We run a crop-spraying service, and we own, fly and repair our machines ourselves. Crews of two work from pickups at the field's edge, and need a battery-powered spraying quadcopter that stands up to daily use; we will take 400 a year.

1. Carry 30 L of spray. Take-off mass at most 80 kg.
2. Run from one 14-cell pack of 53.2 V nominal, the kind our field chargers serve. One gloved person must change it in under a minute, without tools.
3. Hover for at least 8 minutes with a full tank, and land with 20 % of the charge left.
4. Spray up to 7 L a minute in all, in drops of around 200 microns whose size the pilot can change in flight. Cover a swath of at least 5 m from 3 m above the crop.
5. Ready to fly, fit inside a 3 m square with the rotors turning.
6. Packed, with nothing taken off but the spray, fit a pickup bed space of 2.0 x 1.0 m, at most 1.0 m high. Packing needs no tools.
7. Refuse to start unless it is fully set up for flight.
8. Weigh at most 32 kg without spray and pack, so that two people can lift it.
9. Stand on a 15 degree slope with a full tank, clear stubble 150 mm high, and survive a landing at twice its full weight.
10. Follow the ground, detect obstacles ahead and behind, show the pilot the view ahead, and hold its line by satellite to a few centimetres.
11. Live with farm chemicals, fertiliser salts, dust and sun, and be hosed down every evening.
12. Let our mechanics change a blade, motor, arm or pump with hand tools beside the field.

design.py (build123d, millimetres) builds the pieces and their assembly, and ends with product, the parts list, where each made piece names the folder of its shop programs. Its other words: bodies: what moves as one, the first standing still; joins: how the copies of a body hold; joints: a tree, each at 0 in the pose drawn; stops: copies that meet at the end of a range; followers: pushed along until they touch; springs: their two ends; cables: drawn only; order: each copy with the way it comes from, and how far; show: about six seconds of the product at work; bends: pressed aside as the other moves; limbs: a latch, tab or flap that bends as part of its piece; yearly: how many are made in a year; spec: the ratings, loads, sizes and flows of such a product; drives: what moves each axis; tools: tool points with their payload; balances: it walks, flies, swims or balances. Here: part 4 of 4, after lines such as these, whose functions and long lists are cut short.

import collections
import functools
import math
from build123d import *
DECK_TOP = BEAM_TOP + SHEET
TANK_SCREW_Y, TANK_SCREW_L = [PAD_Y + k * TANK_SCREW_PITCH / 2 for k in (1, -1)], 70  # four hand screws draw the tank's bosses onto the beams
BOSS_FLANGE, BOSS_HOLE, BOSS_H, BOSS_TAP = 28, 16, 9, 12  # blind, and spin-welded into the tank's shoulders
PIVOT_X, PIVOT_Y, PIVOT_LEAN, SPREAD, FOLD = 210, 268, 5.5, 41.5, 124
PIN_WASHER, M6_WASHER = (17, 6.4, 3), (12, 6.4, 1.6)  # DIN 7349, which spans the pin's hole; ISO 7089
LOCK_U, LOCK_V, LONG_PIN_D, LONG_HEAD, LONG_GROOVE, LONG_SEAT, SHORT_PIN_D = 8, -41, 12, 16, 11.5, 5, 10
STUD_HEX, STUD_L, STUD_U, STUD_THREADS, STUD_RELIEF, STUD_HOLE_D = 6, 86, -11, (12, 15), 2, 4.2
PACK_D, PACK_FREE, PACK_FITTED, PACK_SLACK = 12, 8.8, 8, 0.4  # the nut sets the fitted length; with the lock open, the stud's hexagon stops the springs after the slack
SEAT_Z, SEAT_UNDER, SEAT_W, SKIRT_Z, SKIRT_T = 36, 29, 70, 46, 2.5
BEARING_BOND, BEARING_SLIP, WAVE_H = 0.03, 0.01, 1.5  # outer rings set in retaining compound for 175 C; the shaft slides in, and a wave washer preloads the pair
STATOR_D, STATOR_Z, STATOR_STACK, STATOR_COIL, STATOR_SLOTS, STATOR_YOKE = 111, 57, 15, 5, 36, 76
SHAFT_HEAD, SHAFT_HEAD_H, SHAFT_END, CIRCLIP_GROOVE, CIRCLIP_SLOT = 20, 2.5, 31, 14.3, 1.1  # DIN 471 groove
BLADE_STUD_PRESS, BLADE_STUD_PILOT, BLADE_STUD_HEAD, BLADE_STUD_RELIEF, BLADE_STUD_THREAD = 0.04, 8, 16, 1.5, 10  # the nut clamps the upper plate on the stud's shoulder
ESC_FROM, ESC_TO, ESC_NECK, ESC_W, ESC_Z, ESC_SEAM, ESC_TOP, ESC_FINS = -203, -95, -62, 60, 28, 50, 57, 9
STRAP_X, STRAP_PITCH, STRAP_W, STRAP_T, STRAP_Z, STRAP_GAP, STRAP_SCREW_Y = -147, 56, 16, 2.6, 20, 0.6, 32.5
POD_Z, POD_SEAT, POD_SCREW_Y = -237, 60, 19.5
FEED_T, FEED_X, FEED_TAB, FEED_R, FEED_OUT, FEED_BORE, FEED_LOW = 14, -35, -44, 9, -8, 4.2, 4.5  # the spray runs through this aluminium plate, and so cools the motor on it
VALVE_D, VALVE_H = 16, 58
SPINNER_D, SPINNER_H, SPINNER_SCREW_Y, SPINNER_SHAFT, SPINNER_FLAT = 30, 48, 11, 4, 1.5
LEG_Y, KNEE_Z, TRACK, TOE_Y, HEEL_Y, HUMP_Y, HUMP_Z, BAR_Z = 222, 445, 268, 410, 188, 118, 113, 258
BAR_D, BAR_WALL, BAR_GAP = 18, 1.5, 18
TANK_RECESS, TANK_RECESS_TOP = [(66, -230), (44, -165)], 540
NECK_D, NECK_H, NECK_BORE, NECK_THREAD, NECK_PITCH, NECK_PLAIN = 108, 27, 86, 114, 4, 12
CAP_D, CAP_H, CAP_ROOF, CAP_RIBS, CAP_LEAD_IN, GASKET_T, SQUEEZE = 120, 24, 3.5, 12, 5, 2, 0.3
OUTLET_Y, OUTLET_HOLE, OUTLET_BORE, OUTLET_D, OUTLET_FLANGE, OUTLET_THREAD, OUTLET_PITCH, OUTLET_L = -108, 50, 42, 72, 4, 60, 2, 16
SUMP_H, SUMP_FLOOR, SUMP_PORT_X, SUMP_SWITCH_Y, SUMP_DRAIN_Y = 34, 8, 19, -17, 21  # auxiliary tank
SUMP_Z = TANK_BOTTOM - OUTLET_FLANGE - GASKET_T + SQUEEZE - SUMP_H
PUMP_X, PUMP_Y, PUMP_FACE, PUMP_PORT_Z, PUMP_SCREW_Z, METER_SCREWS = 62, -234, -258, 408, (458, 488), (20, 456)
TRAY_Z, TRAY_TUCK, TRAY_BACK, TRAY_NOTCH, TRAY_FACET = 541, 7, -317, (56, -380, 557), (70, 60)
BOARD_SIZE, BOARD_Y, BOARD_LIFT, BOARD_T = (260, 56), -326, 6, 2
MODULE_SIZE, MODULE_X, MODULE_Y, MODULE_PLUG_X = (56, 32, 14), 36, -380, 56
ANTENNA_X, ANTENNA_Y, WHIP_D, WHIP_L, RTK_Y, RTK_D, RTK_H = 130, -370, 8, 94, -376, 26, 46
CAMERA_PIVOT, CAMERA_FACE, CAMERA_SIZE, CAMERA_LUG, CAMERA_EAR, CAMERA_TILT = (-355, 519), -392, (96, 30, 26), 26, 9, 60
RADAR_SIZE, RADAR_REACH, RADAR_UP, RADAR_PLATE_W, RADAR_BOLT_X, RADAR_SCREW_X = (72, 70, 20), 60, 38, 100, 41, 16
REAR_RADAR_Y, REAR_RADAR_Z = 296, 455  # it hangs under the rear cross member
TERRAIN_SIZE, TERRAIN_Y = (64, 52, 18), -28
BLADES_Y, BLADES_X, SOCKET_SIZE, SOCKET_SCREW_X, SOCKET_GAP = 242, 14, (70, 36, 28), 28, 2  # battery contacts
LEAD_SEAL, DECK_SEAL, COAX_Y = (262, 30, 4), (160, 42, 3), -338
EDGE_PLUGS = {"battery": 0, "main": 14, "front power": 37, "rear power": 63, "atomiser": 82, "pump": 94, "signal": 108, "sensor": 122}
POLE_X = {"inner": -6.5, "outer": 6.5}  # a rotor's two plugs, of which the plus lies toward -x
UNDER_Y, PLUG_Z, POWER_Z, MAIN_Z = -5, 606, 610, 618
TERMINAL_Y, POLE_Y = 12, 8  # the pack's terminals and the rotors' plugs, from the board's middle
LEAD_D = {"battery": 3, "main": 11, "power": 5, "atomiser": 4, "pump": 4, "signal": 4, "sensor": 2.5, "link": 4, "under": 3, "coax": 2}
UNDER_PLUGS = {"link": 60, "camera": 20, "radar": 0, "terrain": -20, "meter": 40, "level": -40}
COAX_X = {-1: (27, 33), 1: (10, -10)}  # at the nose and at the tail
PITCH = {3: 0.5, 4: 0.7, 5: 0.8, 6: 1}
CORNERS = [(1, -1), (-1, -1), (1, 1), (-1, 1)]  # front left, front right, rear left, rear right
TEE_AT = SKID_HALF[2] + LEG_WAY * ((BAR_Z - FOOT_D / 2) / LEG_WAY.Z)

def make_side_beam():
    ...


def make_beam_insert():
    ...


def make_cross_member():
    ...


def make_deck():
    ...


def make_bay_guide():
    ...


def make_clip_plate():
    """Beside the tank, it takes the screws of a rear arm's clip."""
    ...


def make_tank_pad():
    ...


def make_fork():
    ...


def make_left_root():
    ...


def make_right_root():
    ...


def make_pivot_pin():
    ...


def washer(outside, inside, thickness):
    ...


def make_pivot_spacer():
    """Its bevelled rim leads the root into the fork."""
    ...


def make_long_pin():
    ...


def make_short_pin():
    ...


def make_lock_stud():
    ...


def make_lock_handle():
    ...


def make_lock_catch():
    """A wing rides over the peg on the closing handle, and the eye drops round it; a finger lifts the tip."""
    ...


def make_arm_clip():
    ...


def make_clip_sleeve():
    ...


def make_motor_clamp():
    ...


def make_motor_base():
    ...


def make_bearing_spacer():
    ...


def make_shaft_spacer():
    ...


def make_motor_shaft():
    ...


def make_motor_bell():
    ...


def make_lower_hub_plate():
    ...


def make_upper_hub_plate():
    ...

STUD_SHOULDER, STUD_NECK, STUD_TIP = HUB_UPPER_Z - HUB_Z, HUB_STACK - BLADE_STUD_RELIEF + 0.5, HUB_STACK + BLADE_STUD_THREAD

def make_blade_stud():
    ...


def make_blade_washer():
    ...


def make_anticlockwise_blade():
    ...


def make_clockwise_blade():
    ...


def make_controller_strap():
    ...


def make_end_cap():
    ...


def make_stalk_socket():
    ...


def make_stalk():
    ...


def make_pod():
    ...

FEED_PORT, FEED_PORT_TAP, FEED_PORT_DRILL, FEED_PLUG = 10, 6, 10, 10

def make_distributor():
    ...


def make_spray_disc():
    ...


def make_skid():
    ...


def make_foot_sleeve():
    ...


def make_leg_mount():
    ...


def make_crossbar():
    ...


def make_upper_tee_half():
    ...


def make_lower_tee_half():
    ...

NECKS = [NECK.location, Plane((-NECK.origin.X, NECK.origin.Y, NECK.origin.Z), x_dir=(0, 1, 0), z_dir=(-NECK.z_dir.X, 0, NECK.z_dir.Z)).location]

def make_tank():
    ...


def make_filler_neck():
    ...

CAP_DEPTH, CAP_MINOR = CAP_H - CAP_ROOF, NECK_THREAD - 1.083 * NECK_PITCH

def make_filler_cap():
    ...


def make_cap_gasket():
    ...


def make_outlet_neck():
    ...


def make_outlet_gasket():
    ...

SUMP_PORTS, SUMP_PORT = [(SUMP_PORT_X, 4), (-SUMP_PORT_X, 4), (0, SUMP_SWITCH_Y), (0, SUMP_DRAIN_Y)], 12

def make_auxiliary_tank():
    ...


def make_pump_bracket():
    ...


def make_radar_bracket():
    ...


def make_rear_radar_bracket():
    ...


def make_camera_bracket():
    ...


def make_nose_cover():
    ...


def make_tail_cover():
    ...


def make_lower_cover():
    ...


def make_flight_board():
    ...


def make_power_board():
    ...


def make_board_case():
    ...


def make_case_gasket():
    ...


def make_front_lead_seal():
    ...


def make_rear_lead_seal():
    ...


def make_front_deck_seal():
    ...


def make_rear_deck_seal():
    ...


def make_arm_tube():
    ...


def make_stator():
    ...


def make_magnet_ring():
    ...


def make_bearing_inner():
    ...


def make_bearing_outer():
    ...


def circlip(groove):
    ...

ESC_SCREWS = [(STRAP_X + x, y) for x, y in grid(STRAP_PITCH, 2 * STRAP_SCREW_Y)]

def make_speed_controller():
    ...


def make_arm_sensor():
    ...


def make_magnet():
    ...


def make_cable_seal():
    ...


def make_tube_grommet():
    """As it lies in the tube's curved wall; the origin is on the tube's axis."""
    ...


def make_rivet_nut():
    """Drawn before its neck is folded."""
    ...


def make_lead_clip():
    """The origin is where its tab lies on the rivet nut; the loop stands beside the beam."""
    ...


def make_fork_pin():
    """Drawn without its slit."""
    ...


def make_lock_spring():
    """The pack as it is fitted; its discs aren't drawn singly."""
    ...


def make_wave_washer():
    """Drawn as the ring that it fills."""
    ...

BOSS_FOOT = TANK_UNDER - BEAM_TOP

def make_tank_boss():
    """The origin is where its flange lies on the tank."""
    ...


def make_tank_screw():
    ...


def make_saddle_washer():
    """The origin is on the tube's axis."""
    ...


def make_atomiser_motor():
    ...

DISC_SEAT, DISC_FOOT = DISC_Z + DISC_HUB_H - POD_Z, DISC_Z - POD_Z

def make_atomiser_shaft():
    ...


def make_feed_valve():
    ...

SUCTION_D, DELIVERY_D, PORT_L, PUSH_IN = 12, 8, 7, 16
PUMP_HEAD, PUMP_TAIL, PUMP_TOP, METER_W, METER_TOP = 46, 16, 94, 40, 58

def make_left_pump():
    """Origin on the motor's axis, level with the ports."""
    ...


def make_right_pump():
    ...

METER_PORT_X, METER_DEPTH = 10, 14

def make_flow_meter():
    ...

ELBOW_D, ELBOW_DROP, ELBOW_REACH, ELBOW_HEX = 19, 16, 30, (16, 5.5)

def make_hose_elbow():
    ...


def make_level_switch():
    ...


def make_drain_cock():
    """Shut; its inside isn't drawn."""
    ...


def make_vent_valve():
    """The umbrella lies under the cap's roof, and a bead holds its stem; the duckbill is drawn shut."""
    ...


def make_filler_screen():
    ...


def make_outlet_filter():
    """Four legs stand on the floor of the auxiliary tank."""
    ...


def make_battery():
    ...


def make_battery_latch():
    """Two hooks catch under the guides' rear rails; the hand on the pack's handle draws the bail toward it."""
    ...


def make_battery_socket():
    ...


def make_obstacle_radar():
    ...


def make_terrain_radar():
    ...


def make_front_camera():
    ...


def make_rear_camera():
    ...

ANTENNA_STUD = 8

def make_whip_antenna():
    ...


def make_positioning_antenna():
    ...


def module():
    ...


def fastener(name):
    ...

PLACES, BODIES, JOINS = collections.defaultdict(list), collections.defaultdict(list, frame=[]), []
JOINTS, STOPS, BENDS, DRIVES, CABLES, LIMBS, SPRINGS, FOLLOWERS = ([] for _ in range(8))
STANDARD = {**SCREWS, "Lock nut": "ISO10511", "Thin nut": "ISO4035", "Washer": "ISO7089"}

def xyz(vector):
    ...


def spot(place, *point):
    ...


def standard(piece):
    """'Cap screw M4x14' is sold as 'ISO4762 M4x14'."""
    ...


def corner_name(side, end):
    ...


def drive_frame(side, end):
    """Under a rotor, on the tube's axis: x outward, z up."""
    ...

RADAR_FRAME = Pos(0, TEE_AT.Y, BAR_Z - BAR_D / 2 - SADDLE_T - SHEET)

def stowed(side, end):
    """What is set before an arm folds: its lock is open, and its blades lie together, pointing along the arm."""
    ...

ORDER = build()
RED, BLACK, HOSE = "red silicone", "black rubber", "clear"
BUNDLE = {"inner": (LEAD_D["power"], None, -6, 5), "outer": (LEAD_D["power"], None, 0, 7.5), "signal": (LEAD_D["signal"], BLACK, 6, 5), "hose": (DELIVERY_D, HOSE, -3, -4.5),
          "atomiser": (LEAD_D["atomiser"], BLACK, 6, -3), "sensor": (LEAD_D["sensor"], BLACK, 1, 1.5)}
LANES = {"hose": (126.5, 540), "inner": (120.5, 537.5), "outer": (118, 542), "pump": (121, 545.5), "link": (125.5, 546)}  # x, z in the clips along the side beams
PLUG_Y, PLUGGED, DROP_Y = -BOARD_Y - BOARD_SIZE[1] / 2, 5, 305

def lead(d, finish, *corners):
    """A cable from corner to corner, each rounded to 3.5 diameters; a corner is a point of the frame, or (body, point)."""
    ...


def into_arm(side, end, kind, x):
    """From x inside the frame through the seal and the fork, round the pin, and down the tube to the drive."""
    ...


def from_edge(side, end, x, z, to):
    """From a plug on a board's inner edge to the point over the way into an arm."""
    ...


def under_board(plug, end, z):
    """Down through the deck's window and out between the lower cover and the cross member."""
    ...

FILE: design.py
def wire_arm(side, end):
    arm, drive = f"{corner_name(side, end)} arm", drive_frame(side, end)
    for pole, offset in POLE_X.items():
        d, finish = BUNDLE[pole][0], RED if side * offset < 0 else BLACK
        if end > 0:
            x = EDGE_PLUGS["rear power"] + offset
            lead(d, finish, *from_edge(side, end, x, POWER_Z, into_arm(side, end, pole, x)))
        else:
            x, (lane, z) = EDGE_PLUGS["front power"] + offset, LANES[pole]
            turns = [(x, PLUG_Y + PLUGGED, POWER_Z), (x, 274, POWER_Z), (x + 50, 240, POWER_Z), (x + 50, 240, z), (lane, 214, z), (lane, -196, z), (x + 50, -226, z + 4)]
            lead(d, finish, *[(side * a, b, c) for a, b, c in turns], *into_arm(side, end, pole, x + 50))
    for kind in ("signal", "sensor", "atomiser") if end > 0 else ("signal", "sensor"):
        lead(*BUNDLE[kind][:2], *from_edge(side, end, EDGE_PLUGS[kind], PLUG_Z, into_arm(side, end, kind, EDGE_PLUGS[kind])))
    for y in (-8, 0, 8):  # phases
        lead(5, BLACK, *[[arm, spot(drive, *p)] for p in ((ESC_NECK, y, SEAT_Z + 3), (-50, y, SEAT_Z + 3), (-44, y, STATOR_Z - STATOR_COIL))])


def wire_spray(side):
    def mirrored(*points):
        return [(side * x, y, z) for x, y, z in points]
    lane, z = LANES["hose"]
    rise, nose, loop, seated = TANK_RECESS[1][1] - 10, PUMP_Y - PUMP_HEAD / 2 - PUMP_TAIL, -315, PUSH_IN - 1
    elbow_y, elbow_z = OUTLET_Y + SUMP_PORTS[0][1] - ELBOW_REACH + seated, SUMP_Z - ELBOW_DROP
    lead(SUCTION_D, BLACK, *mirrored((SUMP_PORT_X, elbow_y, elbow_z), (SUMP_PORT_X, rise, elbow_z), (METER_PORT_X, rise, PUMP_PORT_Z), (METER_PORT_X, PUMP_Y + METER_DEPTH + PORT_L - seated, PUMP_PORT_Z)))
    lead(SUCTION_D, BLACK, *mirrored((METER_W / 2 + PORT_L - seated, PUMP_Y, PUMP_PORT_Z), (PUMP_X - PUMP_HEAD / 2 - PORT_L + seated, PUMP_Y, PUMP_PORT_Z)))
    arm = into_arm(side, 1, "hose", 62)
    lead(DELIVERY_D, HOSE, *mirrored((PUMP_X, nose + seated, PUMP_PORT_Z), (PUMP_X, loop, PUMP_PORT_Z), (108, loop, 450), (108, -262, 505), (lane - 2, -196, z), (lane, -160, z), (lane, 196, z), (112, arm[0].Y, 490), (62, arm[0].Y, 490)), *arm)
    (lane, z), x = LANES["pump"], EDGE_PLUGS["pump"]
    lead(LEAD_D["pump"], BLACK, *mirrored((x, PLUG_Y + PLUGGED, PLUG_Z), (x, 232, PLUG_Z), (x, 232, z), (lane, 208, z), (lane, -205, z), (PUMP_X, PUMP_Y, z), (PUMP_X, PUMP_Y, PUMP_PORT_Z + PUMP_TOP)))


def wire_body():
    terminal = -BOARD_Y - TERMINAL_Y
    for kind, side, finish, to, z in (("main", -1, RED, terminal, MAIN_Z), ("main", 1, BLACK, terminal, MAIN_Z), ("battery", 1, BLACK, PLUG_Y + PLUGGED, PLUG_Z)):
        lead(LEAD_D[kind], finish, *[(side * EDGE_PLUGS[kind], y, z) for y in (BLADES_Y + SOCKET_SIZE[1] / 2, to)])
    lane, z = LANES["link"]
    lead(LEAD_D["link"], BLACK, *under_board("link", -1, 520), (95, -270, 520), (110, -240, 520), (lane - 10, -200, z), (lane, -170, z), (lane, 190, z), (110, 245, 524), (-UNDER_PLUGS["link"], 275, 524), *under_board("link", 1, 524)[::-1])
    for end in (-1, 1):
        camera, x = f"{'front' if end < 0 else 'rear'} camera", -end * UNDER_PLUGS["camera"]
        lead(LEAD_D["under"], BLACK, *under_board("camera", end, 505), (x, end * 340, 505), [camera, (x, end * 352, CAMERA_PIVOT[1])], [camera, (x, -end * (CAMERA_FACE + CAMERA_SIZE[2]), CAMERA_PIVOT[1])])
    foot, below = spot(RADAR_FRAME, 0, -RADAR_REACH - RADAR_SIZE[2] / 2, RADAR_UP - RADAR_SIZE[1] / 2), spot(RADAR_FRAME, 0, TERRAIN_Y + TERRAIN_SIZE[1] / 2, -TERRAIN_SIZE[2] / 2)
    recess = TANK_RECESS[1][1] - 25
    beside, over = RADAR_PLATE_W / 2 + 8, BAR_Z + BAR_D / 2 + LEAD_D["under"] / 2  # the radar's lead lies over the crossbar, and loops down ahead of the terrain radar's beam
    ends = {"radar": [(0, recess, over + 30), (beside, -262, over), (beside, TEE_AT.Y - 22, over), (beside - 10, foot.Y - 4, 236), (0, foot.Y, 200), foot], "terrain": [(-28, recess, below.Z + 40), (-28, -240, below.Z), (-20, -280, below.Z), (-20, below.Y, below.Z)],
            "level": [(-36, recess, 180), (0, OUTLET_Y + SUMP_SWITCH_Y, 180), (0, OUTLET_Y + SUMP_SWITCH_Y, SUMP_Z - 12)]}
    for plug, points in ends.items():
        lead(LEAD_D["under"], BLACK, *under_board(plug, -1, 508), (points[0][0], recess, 508), *points)
    lead(LEAD_D["under"], BLACK, *under_board("meter", -1, 490), (10, -275, 490), (10, -240, 490), (10, -240, PUMP_PORT_Z + METER_TOP))
    lead(LEAD_D["under"], BLACK, *under_board("radar", 1, REAR_RADAR_Z + RADAR_SIZE[1] / 2))
    face_y, edge_y = -MODULE_Y - MODULE_SIZE[1] / 2, PLUG_Y + BOARD_SIZE[1]
    for end, x in ((-1, MODULE_PLUG_X), (-1, -MODULE_PLUG_X), (1, 0)):
        lead(2.5, BLACK, (x, end * face_y, PLUG_Z), (x, end * edge_y, PLUG_Z))
    for side in (1, -1):  # coaxial leads
        for end, y, stud, low in ((-1, ANTENNA_Y, TRAY_Z + ANTENNA_STUD, 565), (1, -RTK_Y, DECK_TOP - ANTENNA_STUD, 572)):
            x, z = COAX_X[end][side * end < 0], DECK_TOP + 4
            lead(LEAD_D["coax"], BLACK, (side * ANTENNA_X, y, stud), (side * ANTENNA_X, y, low), (x, -end * COAX_Y, low), (x, -end * COAX_Y, z), (x, end * face_y, z))


for corner in CORNERS:
    wire_arm(*corner)
for hand in (1, -1):
    wire_spray(hand)
wire_body()


if __name__ == "__main__":
    assembly = Compound(children=[
        *[place * make_side_beam() for place in PLACES["Side beam"]],  # Side beam
        *[place * make_beam_insert() for place in PLACES["Beam insert"]],  # Beam insert
        *[place * make_cable_seal() for place in PLACES["Cable seal"]],  # Cable seal
        *[place * make_fork() for place in PLACES["Fork"]],  # Fork
        *[place * make_fork_pin() for place in PLACES["Fork pin"]],  # Fork pin
        *[place * make_bay_guide() for place in PLACES["Bay guide"]],  # Bay guide
        *[place * make_clip_plate() for place in PLACES["Clip plate"]],  # Clip plate
        *[place * make_arm_clip() for place in PLACES["Arm clip"]],  # Arm clip
        *[place * make_clip_sleeve() for place in PLACES["Clip sleeve"]],  # Clip sleeve
        *[place * make_rivet_nut() for place in PLACES["Rivet nut"]],  # Rivet nut
        *[place * make_tank_pad() for place in PLACES["Tank pad"]],  # Tank pad
        *[place * make_cross_member() for place in PLACES["Cross member"]],  # Cross member
        *[place * make_deck() for place in PLACES["Deck"]],  # Deck
        *[place * make_flight_board() for place in PLACES["Flight board"]],  # Flight board
        *[place * module() for place in PLACES["Radio"]],  # Radio
        *[place * module() for place in PLACES["Inertial unit"]],  # Inertial unit
        *[place * make_power_board() for place in PLACES["Power board"]],  # Power board
        *[place * module() for place in PLACES["Positioning receiver"]],  # Positioning receiver
        *[place * make_battery_socket() for place in PLACES["Battery socket"]],  # Battery socket
        *[place * make_positioning_antenna() for place in PLACES["Positioning antenna"]],  # Positioning antenna
        *[place * make_pump_bracket() for place in PLACES["Pump bracket"]],  # Pump bracket
        *[place * make_flow_meter() for place in PLACES["Flow meter"]],  # Flow meter
        *[place * make_left_pump() for place in PLACES["Left pump"]],  # Left pump
        *[place * make_right_pump() for place in PLACES["Right pump"]],  # Right pump
        *[place * make_rear_radar_bracket() for place in PLACES["Rear radar bracket"]],  # Rear radar bracket
        *[place * make_obstacle_radar() for place in PLACES["Obstacle radar"]],  # Obstacle radar
        *[place * make_skid() for place in PLACES["Skid"]],  # Skid
        *[place * make_foot_sleeve() for place in PLACES["Foot sleeve"]],  # Foot sleeve
        *[place * make_leg_mount() for place in PLACES["Leg mount"]],  # Leg mount
        *[place * make_upper_tee_half() for place in PLACES["Upper tee half"]],  # Upper tee half
        *[place * make_lower_tee_half() for place in PLACES["Lower tee half"]],  # Lower tee half
        *[place * make_radar_bracket() for place in PLACES["Radar bracket"]],  # Radar bracket
        *[place * make_terrain_radar() for place in PLACES["Terrain radar"]],  # Terrain radar
        *[place * make_saddle_washer() for place in PLACES["Saddle washer"]],  # Saddle washer
        *[place * make_crossbar() for place in PLACES["Crossbar"]],  # Crossbar
        *[place * make_left_root() for place in PLACES["Left root"]],  # Left root
        *[place * make_magnet() for place in PLACES["Magnet"]],  # Magnet
        *[place * make_arm_tube() for place in PLACES["Arm tube"]],  # Arm tube
        *[place * make_tube_grommet() for place in PLACES["Tube grommet"]],  # Tube grommet
        *[place * make_motor_clamp() for place in PLACES["Motor clamp"]],  # Motor clamp
        *[place * make_motor_bell() for place in PLACES["Motor bell"]],  # Motor bell
        *[place * make_motor_shaft() for place in PLACES["Motor shaft"]],  # Motor shaft
        *[place * make_magnet_ring() for place in PLACES["Magnet ring"]],  # Magnet ring
        *[place * make_shaft_spacer() for place in PLACES["Shaft spacer"]],  # Shaft spacer
        *[place * make_wave_washer() for place in PLACES["Wave washer"]],  # Wave washer
        *[place * make_motor_base() for place in PLACES["Motor base"]],  # Motor base
        *[place * make_bearing_outer() for place in PLACES["Bearing outer ring"]],  # Bearing outer ring
        *[place * make_bearing_inner() for place in PLACES["Bearing inner ring"]],  # Bearing inner ring
        *[place * make_bearing_spacer() for place in PLACES["Bearing spacer"]],  # Bearing spacer
        *[place * make_stator() for place in PLACES["Stator"]],  # Stator
        *[place * circlip(CIRCLIP_GROOVE) for place in PLACES["Shaft circlip"]],  # Shaft circlip
        *[place * make_speed_controller() for place in PLACES["Speed controller"]],  # Speed controller
        *[place * make_controller_strap() for place in PLACES["Controller strap"]],  # Controller strap
        *[place * make_end_cap() for place in PLACES["End cap"]],  # End cap
        *[place * make_pivot_spacer() for place in PLACES["Pivot spacer"]],  # Pivot spacer
        *[place * make_pivot_pin() for place in PLACES["Pivot pin"]],  # Pivot pin
        *[place * washer(*PIN_WASHER) for place in PLACES["Pivot washer"]],  # Pivot washer
        *[place * make_arm_sensor() for place in PLACES["Arm sensor"]],  # Arm sensor
        *[place * make_long_pin() for place in PLACES["Long pin"]],  # Long pin
        *[place * circlip(LONG_GROOVE) for place in PLACES["Pin circlip"]],  # Pin circlip
        *[place * make_lock_handle() for place in PLACES["Lock handle"]],  # Lock handle
        *[place * make_short_pin() for place in PLACES["Short pin"]],  # Short pin
        *[place * make_lock_stud() for place in PLACES["Lock stud"]],  # Lock stud
        *[place * make_lock_spring() for place in PLACES["Lock spring"]],  # Lock spring
        *[place * make_lock_catch() for place in PLACES["Lock catch"]],  # Lock catch
        *[place * make_right_root() for place in PLACES["Right root"]],  # Right root
        *[place * make_stalk_socket() for place in PLACES["Stalk socket"]],  # Stalk socket
        *[place * make_distributor() for place in PLACES["Distributor"]],  # Distributor
        *[place * make_atomiser_motor() for place in PLACES["Atomiser motor"]],  # Atomiser motor
        *[place * make_atomiser_shaft() for place in PLACES["Atomiser shaft"]],  # Atomiser shaft
        *[place * make_feed_valve() for place in PLACES["Feed valve"]],  # Feed valve
        *[place * make_pod() for place in PLACES["Pod"]],  # Pod
        *[place * make_stalk() for place in PLACES["Stalk"]],  # Stalk
        *[place * make_spray_disc() for place in PLACES["Spray disc"]],  # Spray disc
        *[place * make_tank() for place in PLACES["Tank"]],  # Tank
        *[place * make_filler_neck() for place in PLACES["Filler neck"]],  # Filler neck
        *[place * make_filler_screen() for place in PLACES["Filler screen"]],  # Filler screen
        *[place * make_cap_gasket() for place in PLACES["Cap gasket"]],  # Cap gasket
        *[place * make_filler_cap() for place in PLACES["Filler cap"]],  # Filler cap
        *[place * make_vent_valve() for place in PLACES["Vent valve"]],  # Vent valve
        *[place * make_outlet_neck() for place in PLACES["Outlet neck"]],  # Outlet neck
        *[place * make_outlet_filter() for place in PLACES["Outlet filter"]],  # Outlet filter
        *[place * make_outlet_gasket() for place in PLACES["Outlet gasket"]],  # Outlet gasket
        *[place * make_auxiliary_tank() for place in PLACES["Auxiliary tank"]],  # Auxiliary tank
        *[place * make_hose_elbow() for place in PLACES["Hose elbow"]],  # Hose elbow
        *[place * make_level_switch() for place in PLACES["Level switch"]],  # Level switch
        *[place * make_tank_boss() for place in PLACES["Tank boss"]],  # Tank boss
        *[place * make_tank_screw() for place in PLACES["Tank screw"]],  # Tank screw
        *[place * make_drain_cock() for place in PLACES["Drain cock"]],  # Drain cock
        *[place * make_lead_clip() for place in PLACES["Lead clip"]],  # Lead clip
        *[place * make_board_case() for place in PLACES["Board case"]],  # Board case
        *[place * make_case_gasket() for place in PLACES["Case gasket"]],  # Case gasket
        *[place * make_front_lead_seal() for place in PLACES["Front lead seal"]],  # Front lead seal
        *[place * make_rear_lead_seal() for place in PLACES["Rear lead seal"]],  # Rear lead seal
        *[place * make_front_deck_seal() for place in PLACES["Front deck seal"]],  # Front deck seal
        *[place * make_rear_deck_seal() for place in PLACES["Rear deck seal"]],  # Rear deck seal
        *[place * make_lower_cover() for place in PLACES["Lower cover"]],  # Lower cover
        *[place * make_camera_bracket() for place in PLACES["Camera bracket"]],  # Camera bracket
        *[place * make_front_camera() for place in PLACES["Front camera"]],  # Front camera
        *[place * make_whip_antenna() for place in PLACES["Whip antenna"]],  # Whip antenna
        *[place * make_nose_cover() for place in PLACES["Nose cover"]],  # Nose cover
        *[place * make_rear_camera() for place in PLACES["Rear camera"]],  # Rear camera
        *[place * make_tail_cover() for place in PLACES["Tail cover"]],  # Tail cover
        *[place * make_battery() for place in PLACES["Battery"]],  # Battery
        *[place * make_battery_latch() for place in PLACES["Battery latch"]],  # Battery latch
        *[place * make_lower_hub_plate() for place in PLACES["Lower hub plate"]],  # Lower hub plate
        *[place * make_blade_stud() for place in PLACES["Blade stud"]],  # Blade stud
        *[place * make_blade_washer() for place in PLACES["Blade washer"]],  # Blade washer
        *[place * make_clockwise_blade() for place in PLACES["Clockwise blade"]],  # Clockwise blade
        *[place * make_upper_hub_plate() for place in PLACES["Upper hub plate"]],  # Upper hub plate
        *[place * make_anticlockwise_blade() for place in PLACES["Anticlockwise blade"]],  # Anticlockwise blade
        *[place * fastener("ISO7380 M3x10") for place in PLACES["Button screw M3x10"]],  # Button screw M3x10
        *[place * fastener("ISO7380 M3x20") for place in PLACES["Button screw M3x20"]],  # Button screw M3x20
        *[place * fastener("ISO7380 M3x6") for place in PLACES["Button screw M3x6"]],  # Button screw M3x6
        *[place * fastener("ISO7380 M3x8") for place in PLACES["Button screw M3x8"]],  # Button screw M3x8
        *[place * fastener("ISO7380 M4x6") for place in PLACES["Button screw M4x6"]],  # Button screw M4x6
        *[place * fastener("ISO7380 M4x10") for place in PLACES["Button screw M4x10"]],  # Button screw M4x10
        *[place * fastener("ISO7380 M5x8") for place in PLACES["Button screw M5x8"]],  # Button screw M5x8
        *[place * fastener("ISO7380 M6x12") for place in PLACES["Button screw M6x12"]],  # Button screw M6x12
        *[place * fastener("ISO4762 M3x6") for place in PLACES["Cap screw M3x6"]],  # Cap screw M3x6
        *[place * fastener("ISO4762 M3x12") for place in PLACES["Cap screw M3x12"]],  # Cap screw M3x12
        *[place * fastener("ISO4762 M3x16") for place in PLACES["Cap screw M3x16"]],  # Cap screw M3x16
        *[place * fastener("ISO4762 M3x35") for place in PLACES["Cap screw M3x35"]],  # Cap screw M3x35
        *[place * fastener("ISO4762 M4x14") for place in PLACES["Cap screw M4x14"]],  # Cap screw M4x14
        *[place * fastener("ISO4762 M4x16") for place in PLACES["Cap screw M4x16"]],  # Cap screw M4x16
        *[place * fastener("ISO4762 M4x20") for place in PLACES["Cap screw M4x20"]],  # Cap screw M4x20
        *[place * fastener("ISO4762 M4x30") for place in PLACES["Cap screw M4x30"]],  # Cap screw M4x30
        *[place * fastener("ISO4762 M4x35") for place in PLACES["Cap screw M4x35"]],  # Cap screw M4x35
        *[place * fastener("ISO4762 M4x40") for place in PLACES["Cap screw M4x40"]],  # Cap screw M4x40
        *[place * fastener("ISO4762 M5x45") for place in PLACES["Cap screw M5x45"]],  # Cap screw M5x45
        *[place * fastener("ISO4762 M6x30") for place in PLACES["Cap screw M6x30"]],  # Cap screw M6x30
        *[place * fastener("ISO4762 M6x55") for place in PLACES["Cap screw M6x55"]],  # Cap screw M6x55
        *[place * fastener("ISO10511 M3") for place in PLACES["Lock nut M3"]],  # Lock nut M3
        *[place * fastener("ISO10511 M4") for place in PLACES["Lock nut M4"]],  # Lock nut M4
        *[place * fastener("ISO10511 M6") for place in PLACES["Lock nut M6"]],  # Lock nut M6
        *[place * fastener("ISO4026 M5x10") for place in PLACES["Set screw M5x10"]],  # Set screw M5x10
        *[place * fastener("STANDOFF M3x8") for place in PLACES["Standoff M3x8"]],  # Standoff M3x8
        *[place * fastener("TAPPING 2.9x19") for place in PLACES["Tapping screw 2.9x19"]],  # Tapping screw 2.9x19
        *[place * fastener("TAPPING 2.9x25") for place in PLACES["Tapping screw 2.9x25"]],  # Tapping screw 2.9x25
        *[place * fastener("TAPPING 4.2x16") for place in PLACES["Tapping screw 4.2x16"]],  # Tapping screw 4.2x16
        *[place * fastener("ISO4035 M6") for place in PLACES["Thin nut M6"]],  # Thin nut M6
        *[place * fastener("ISO7089 M6") for place in PLACES["Washer M6"]],  # Washer M6
    ])

BLACK_METAL, BLACK_PLASTIC, GREY = "#17181b paint", "#1b1c1e plastic", "#a9b0b8 plastic"
MADE = {
    ("aluminium 6063-T6", BLACK_METAL): ["Side beam", "Cross member", "Bay guide", "Clip plate", "Crossbar", "Stalk"],
    ("aluminium 6061-T6", BLACK_METAL): ["Skid", "Leg mount", "Fork", "Motor clamp", "Motor base", "Motor bell", "Clip sleeve"],
    ("aluminium 6061-T6", "#17181b hard anodised"): ["Left root", "Right root", "Lock handle", "Distributor"],
    ("aluminium 7075-T6", BLACK_METAL): ["Lower hub plate", "Upper hub plate"],
    ("aluminium 6061-T6", "aluminium"): ["Beam insert", "Bearing spacer", "Shaft spacer"],
    ("aluminium 5052-H32", BLACK_METAL): ["Deck", "Pump bracket", "Radar bracket", "Rear radar bracket", "Camera bracket"],
    ("stainless steel 303", "stainless steel"): ["Motor shaft"],
    ("stainless steel 420", "stainless steel"): ["Pivot pin", "Long pin", "Short pin", "Lock stud", "Blade stud"],
    ("stainless spring steel 301", "blackened steel"): ["Lock catch"],
    ("acetal (POM)", BLACK_PLASTIC): ["Pivot spacer", "Blade washer", "Auxiliary tank"],
    ("PA6-GF30", BLACK_PLASTIC): ["Clockwise blade", "Anticlockwise blade", "Controller strap", "End cap", "Stalk socket", "Pod", "Upper tee half", "Lower tee half"],
    ("PA6-GF30", "#3b4150 plastic"): ["Spray disc"],
    ("TPU", BLACK_PLASTIC): ["Arm clip"],  # Shore 55 D, 90 MPa: a jaw gives 8 N/mm, and the arm leaves it at some 60 N
    ("HDPE", GREY): ["Tank", "Filler neck", "Outlet neck"],
    ("PP", BLACK_PLASTIC): ["Filler cap"],
    ("ASA", GREY): ["Nose cover"],
    ("ASA", BLACK_PLASTIC): ["Tail cover", "Lower cover", "Board case"],
    ("rubber EPDM", "black rubber"): ["Foot sleeve", "Tank pad", "Outlet gasket", "Front lead seal", "Rear lead seal", "Front deck seal", "Rear deck seal"],
    ("foam", "black rubber"): ["Cap gasket", "Case gasket"],
    ("FR4", "green"): ["Flight board", "Power board"],
}


def thread(male, d, start, end, pitch=None):
    return {"male": male, "d": d, "pitch": pitch or PITCH[d], "from": xyz(start), "to": xyz(end)}


def tapped_holes(d, depth, way, points):
    return [thread(False, d, point, Vector(point) + Vector(way) * depth) for point in points]


def bought(name, material, grams, finish=BLACK_PLASTIC, threads=(), **words):
    return {"bought": name, "material": material, "grams": grams, "finish": finish, **({"threads": list(threads)} if threads else {}), **words}


PLANNED_THREADS = {
    "Lock stud": [thread(True, 4, (0, 0, 0), (0, 0, STUD_THREADS[0])), thread(True, 4, (0, 0, STUD_L), (0, 0, STUD_L - STUD_THREADS[1] + STUD_RELIEF))],
    "Short pin": tapped_holes(4, SHORT_PIN_D, (1, 0, 0), [(-SHORT_PIN_D / 2, 0, 0)]),
    "Blade stud": [thread(True, 6, (0, 0, STUD_TIP), (0, 0, STUD_NECK + BLADE_STUD_RELIEF))],
    "Filler neck": [thread(True, NECK_THREAD, (0, 0, NECK_H), (0, 0, NECK_PLAIN), NECK_PITCH)],
    "Filler cap": [thread(False, NECK_THREAD, (0, 0, CAP_LEAD_IN), (0, 0, CAP_DEPTH - 1.5 * NECK_PITCH), NECK_PITCH)],
    "Outlet neck": [thread(True, OUTLET_THREAD, (0, 0, OUTLET_FLANGE + OUTLET_L), (0, 0, OUTLET_FLANGE + 4), OUTLET_PITCH)],
    "Auxiliary tank": [thread(False, OUTLET_THREAD, (0, 0, SUMP_H), (0, 0, SUMP_H - OUTLET_L), OUTLET_PITCH)],
}
RADAR_THREADS = tapped_holes(4, 9, (0, 0, 1), [(k * RADAR_SCREW_X, 0, 0) for k in (1, -1)])
PUMP_THREADS = tapped_holes(4, 9, (0, 1, 0), [(0, PUMP_FACE - PUMP_Y, z - PUMP_PORT_Z) for z in PUMP_SCREW_Z])
PUMP = "brushless diaphragm pump for 14S, 53 V 30 W, 4 L/min at 1.5 bar, self-priming against 0.5 bar, may run dry, with driver and push-in ports"
MOTOR = "frameless outrunner motor 111 x 15, 36 slots, 42 poles, 95 rpm/V, 53 V 2600 W, 8 N m"
SPINNER = "sealed brushless atomiser motor for 14S, 53 V 150 W, 0.15 N m, 8000 rpm, flange-cooled, with driver and two ball bearings"  # 4 L/min at full speed takes 0.11 N m
PACK = "lithium polymer pack 14S 53.2 V 30 Ah, 300 A, 600 A for 2 s, IP56, with sprung latch, CAN management and protection board, thermistor, fuse and switch"
BOUGHT = {
    "Arm tube": bought("carbon fibre tube 50 x 46, cut and drilled", "carbon fibre", 330, "#202329 plastic"),
    "Stator": bought(MOTOR, "electrical steel and copper", 690, "copper"),
    "Magnet ring": bought(MOTOR, "steel and NdFeB", 330, "blackened steel"),
    "Bearing outer ring": {"bought": "BEARING 6002"},
    "Bearing inner ring": {"bought": "BEARING 6002"},
    "Shaft circlip": bought("shaft circlip DIN 471 15 x 1, groove 14.3 x 1.1", "spring steel", 0.7, "blackened steel", flexible=True),
    "Pin circlip": bought("shaft circlip DIN 471 12 x 1, groove 11.5 x 1.1", "spring steel", 0.5, "blackened steel", flexible=True),
    "Speed controller": bought("potted motor controller 61 V, 80 A, 200 A peak, IPX6", "aluminium", 420, BLACK_METAL, tapped_holes(3, 9.4, (0, 0, 1), [(x, y, STRAP_Z + STRAP_GAP) for x, y in ESC_SCREWS])),
    "Rivet nut": bought("blind rivet nut M4, flat head, sheet 0.5-3, steel", "zinc steel", 1.4, "zinc steel", tapped_holes(4, 4.5, (0, 0, -1), [(0, 0, -5.5)])),
    "Lead clip": bought("P-clip 16 mm for an M4 screw, nylon", "PA66", 1.2),
    "Pivot washer": bought("thick washer DIN 7349 6.4 x 17 x 3, stainless", "stainless steel A4", 4.6, "blackened steel"),
    "Fork pin": bought("spring pin ISO 8752 6 x 24, stainless", "stainless steel", 3.2, "stainless steel"),
    "Lock spring": bought(f"disc spring pack, four sets of three 12 x 4.2 x 0.6, stainless, free length {PACK_FREE}, 1200 N at {PACK_FITTED}", "stainless spring steel 301", 5.6, "stainless steel"),
    "Wave washer": bought(f"wave spring washer 15.4 x 20 x 0.3, free height 3, 60 N at {WAVE_H}", "stainless spring steel 301", 0.3, "stainless steel"),
    "Tank boss": bought("blind spin-weld boss for a 16 mm hole, with a stainless M6 insert", "HDPE", 9, GREY, tapped_holes(6, BOSS_TAP, (0, 0, -1), [(0, 0, BOSS_FOOT)])),

    "Tank screw": bought(f"star knob screw M6 x {TANK_SCREW_L}, stainless, with a collar and a locking patch", "stainless steel A4", 21, threads=[thread(True, 6, (0, 0, -TANK_SCREW_L), (0, 0, 20 - TANK_SCREW_L))]),
    "Drain cock": bought("mini ball valve with hose tail, M12 x 1.5 with O-ring", "PP", 9, threads=[thread(True, SUMP_PORT, (0, 0, SUMP_FLOOR - 1), (0, 0, 0), 1.5)]),
    "Saddle washer": bought("saddle washer M4 for 18 mm tube, 16 across", "PA6", 0.6),
    "Tube grommet": bought("rubber grommet for a 20 mm hole, 20 x 15, 2 mm panel", "rubber", 2, "black rubber", flexible=True),
    "Vent valve": bought("two-way umbrella and duckbill valve 14 mm for a 3 mm hole, opens inward at 2 mbar and outward at 20 mbar", "rubber FKM", 0.4, "black rubber"),
    "Arm sensor": bought("potted Hall switch 12 V", "plastic", 7),
    "Magnet": {"bought": "MAGNET 6x3"},
    "Cable seal": bought("rubber grommet for a 30 mm hole, 30 x 24, 2 mm panel", "rubber", 4.2, "black rubber", flexible=True),
    "Atomiser motor": bought(SPINNER, "aluminium", 150, BLACK_METAL, tapped_holes(3, 8, (0, 0, 1), [(0, k * SPINNER_SCREW_Y, 0) for k in (1, -1)])),
    "Atomiser shaft": bought(SPINNER, "stainless steel", 10, "stainless steel", [thread(True, 4, (0, 0, DISC_FOOT - 6), (0, 0, DISC_FOOT))]),
    "Feed valve": bought("anti-drip check valve 0.3 bar, 8 mm push-in, M10 x 1 with O-ring", "acetal", 14, threads=[thread(True, FEED_PORT, (0, 0, -5.5), (0, 0, 0), 1)]),
    "Left pump": bought(f"{PUMP}, left inlet", "plastic", 390, threads=PUMP_THREADS),
    "Right pump": bought(f"{PUMP}, right inlet", "plastic", 390, threads=PUMP_THREADS),
    "Flow meter": bought("two-channel flow meter 12 V, 0.3 to 10 L/min, with 12 mm push-in ports", "plastic", 170, threads=tapped_holes(4, 9, (0, 1, 0), [(k * METER_SCREWS[0] / 2, PUMP_FACE - PUMP_Y, METER_SCREWS[1] - PUMP_PORT_Z) for k in (1, -1)])),
    "Hose elbow": bought("swivelling push-in elbow for 12 mm tube, M12 x 1.5 with O-ring", "acetal", 14, threads=[thread(True, SUMP_PORT, (0, 0, SUMP_FLOOR - 1), (0, 0, 0), 1.5)]),
    "Level switch": bought("optical level switch 12 V, M12 x 1.5 with O-ring", "plastic", 10, threads=[thread(True, SUMP_PORT, (0, 0, SUMP_FLOOR), (0, 0, 0), 1.5)]),
    "Filler screen": bought("tank strainer basket 85 x 50, 30 mesh", "PP", 22, "white plastic"),
    "Outlet filter": bought("suction strainer 42 x 36, 50 mesh", "PP", 8, "white plastic"),
    "Battery": bought(PACK, "lithium polymer", 10400, "#8e959c plastic"),
    "Battery latch": bought(PACK, "aluminium", 100, BLACK_METAL),
    "Battery socket": bought("blade battery socket 80 V 300 A, 600 A for 2 s, IP67, with pre-charge and CAN contacts", "plastic and copper", 150, threads=tapped_holes(4, 9, (0, 0, 1), [(k * SOCKET_SCREW_X, 0, 0) for k in (1, -1)])),
    "Obstacle radar": bought("obstacle radar 77 GHz, 12 V 3 W, CAN", "plastic", 110, threads=RADAR_THREADS),
    "Terrain radar": bought("terrain radar 24 GHz, 12 V 2 W, CAN", "plastic", 80, threads=RADAR_THREADS),
    "Front camera": bought("camera with two LED lamps, 12 V 10 W", "aluminium", 120),
    "Rear camera": bought("camera 12 V 2 W", "aluminium", 50),
    "Whip antenna": bought("whip antenna 2.4 GHz, M6 stud", "plastic", 12, threads=[thread(True, 6, (0, 0, ANTENNA_STUD), (0, 0, 0))]),
    "Positioning antenna": bought("helical RTK antenna, M6 stud", "plastic", 25, threads=[thread(True, 6, (0, 0, -ANTENNA_STUD), (0, 0, 0))]),
    "Radio": bought("control and video radio 2.4 GHz, 12 V 4 W", "aluminium", 60, BLACK_METAL),
    "Inertial unit": bought("damped inertial unit with compass and barometer, 5 V", "aluminium", 50, BLACK_METAL),
    "Positioning receiver": bought("two-antenna RTK receiver, 12 V 2 W, CAN", "aluminium", 50, BLACK_METAL),
}
PIECES = {
    **{piece: {"folder": piece.lower().replace(" ", "_"), "material": material, "finish": finish, **({"threads": PLANNED_THREADS[piece]} if piece in PLANNED_THREADS else {}),
               **({"flexible": True} if piece == "Lock catch" else {})}
       for (material, finish), pieces in MADE.items() for piece in pieces},
    **BOUGHT,
    **{piece: {"bought": standard(piece) + ("" if piece.startswith(("Standoff", "Washer")) else " stainless"), "material": "stainless steel A4", "finish": "blackened steel"}
       for piece in PLACES if piece.rsplit(" ", 1)[0] in STANDARD},
}
NAMES = {corner: corner_name(*corner) for corner in CORNERS}
STOWED = {joint: angle for corner in CORNERS for joint, angle in stowed(*corner).items()}


def spraying(turns):
    """Diagonal rotors turn the same way."""
    return {**{f"{name} rotor": side * end * 360 * turns for (side, end), name in NAMES.items()}, **{f"{NAMES[side, 1]} disc": side * 720 * turns for side in (1, -1)}}


product = {
    "name": "Crop-spraying quadcopter, 30 L",
    "yearly": 400,
    "pieces": PIECES,
    "bodies": dict(BODIES, frame=[]),
    "joins": JOINS,
    "joints": JOINTS,
    "stops": STOPS,
    "bends": BENDS,
    "limbs": LIMBS,
    "springs": SPRINGS,
    "followers": FOLLOWERS,
    "drives": DRIVES,
    "tools": [{"on": "Tank-1", "at": [0, -60, 520], "payload_kg": 30}],
    "balances": True,
    # Pack rail: 53.2 V (60.9 V full) from the battery through its fuse and switch, the blade socket and a 35 mm2 lead a pole to the power board's M8 terminals (350 A each).
    #   It carries 150 to 170 A in hover, 195 A at the motors' rating and 560 A for two seconds. The pack reports its current, cells and temperature over CAN, by the socket's lead.
    #   Four rotors: two single-pole 7 mm plugs (80 A, 150 A peak) and 10 AWG leads each (38 A in hover, 49 A rated, 140 A for two seconds) to the speed controller, and three phase leads to the stator.
    #   Two pumps (0.6 A) and two atomiser motors (2.8 A): own drivers, each on a fused plug; the speed signal in the same lead has a series resistor and a clamp.
    # 12 V flight rail, 0.8 A, from a fused converter of its own: both boards' controllers, inertial unit, radio and RTK receiver; it reaches the flight board through the link lead.
    # 12 V outside rail, 3 A, from a second fused converter, with a resettable fuse at each plug: cameras, lamps, radars, flow meter, level switch and arm sensors.
    #   Through a diode it stands in for the flight rail on the flight board; a short on it leaves the flight rail as it is.
    # 5 V and 3.3 V on the flight board: inertial unit and controller. Each speed controller takes its command over CAN, or as a pulse, through its signal lead.
    # Stopping: the battery's switch cuts every drive, and the radio's disarm command stops them; a lock handle that isn't shut on its arm blocks arming. There are no brakes or encoders.
    "cables": CABLES,
    "order": ORDER,
    "show": [
        {"move": {**spraying(1), "front camera tilt": 30, "rear camera tilt": 30}, "seconds": 1},
        {"move": spraying(7), "seconds": 3, "steady": True},
        {"move": {joint: angle for joint, angle in STOWED.items() if "catch" in joint}, "seconds": 0.2},
        {"move": {joint: angle + spraying(7).get(joint, 0) for joint, angle in STOWED.items() if "link" not in joint}, "seconds": 0.8},
        {"move": {joint: angle for joint, angle in STOWED.items() if "link" in joint}, "seconds": 0.3},
        {"move": {f"{NAMES[side, -1]} fold": FOLD for side in (1, -1)}, "seconds": 1},
        {"move": {f"{NAMES[side, 1]} fold": FOLD for side in (1, -1)}, "seconds": 1},
    ],
    # 68.3 kg at take-off, less 30 kg of spray
    "spec": {
        "grams": 38300, "volts": 53.2, "watts": 8100,
        "loads": [{"on": "Motor clamp-1", "newtons": 370, "way": [0, 0, 1]}],  # a rotor's peak thrust
        "flows": [
            {"of": "water", "bar": 0.05, "in": xyz(spot(NECKS[0], 0, 0, NECK_PLAIN)), "out": [SUMP_PORT_X, OUTLET_Y + SUMP_PORTS[0][1] - ELBOW_REACH + PUSH_IN + 2, SUMP_Z - ELBOW_DROP], "bore": 5},
            {"of": "water", "bar": 2, "in": xyz(spot(drive_frame(1, 1), FEED_X, 0, POD_Z + VALVE_H - 2)), "out": xyz(spot(drive_frame(1, 1), FEED_OUT, 0, POD_Z - FEED_T + 1)), "bore": 4},
        ],
    },
}
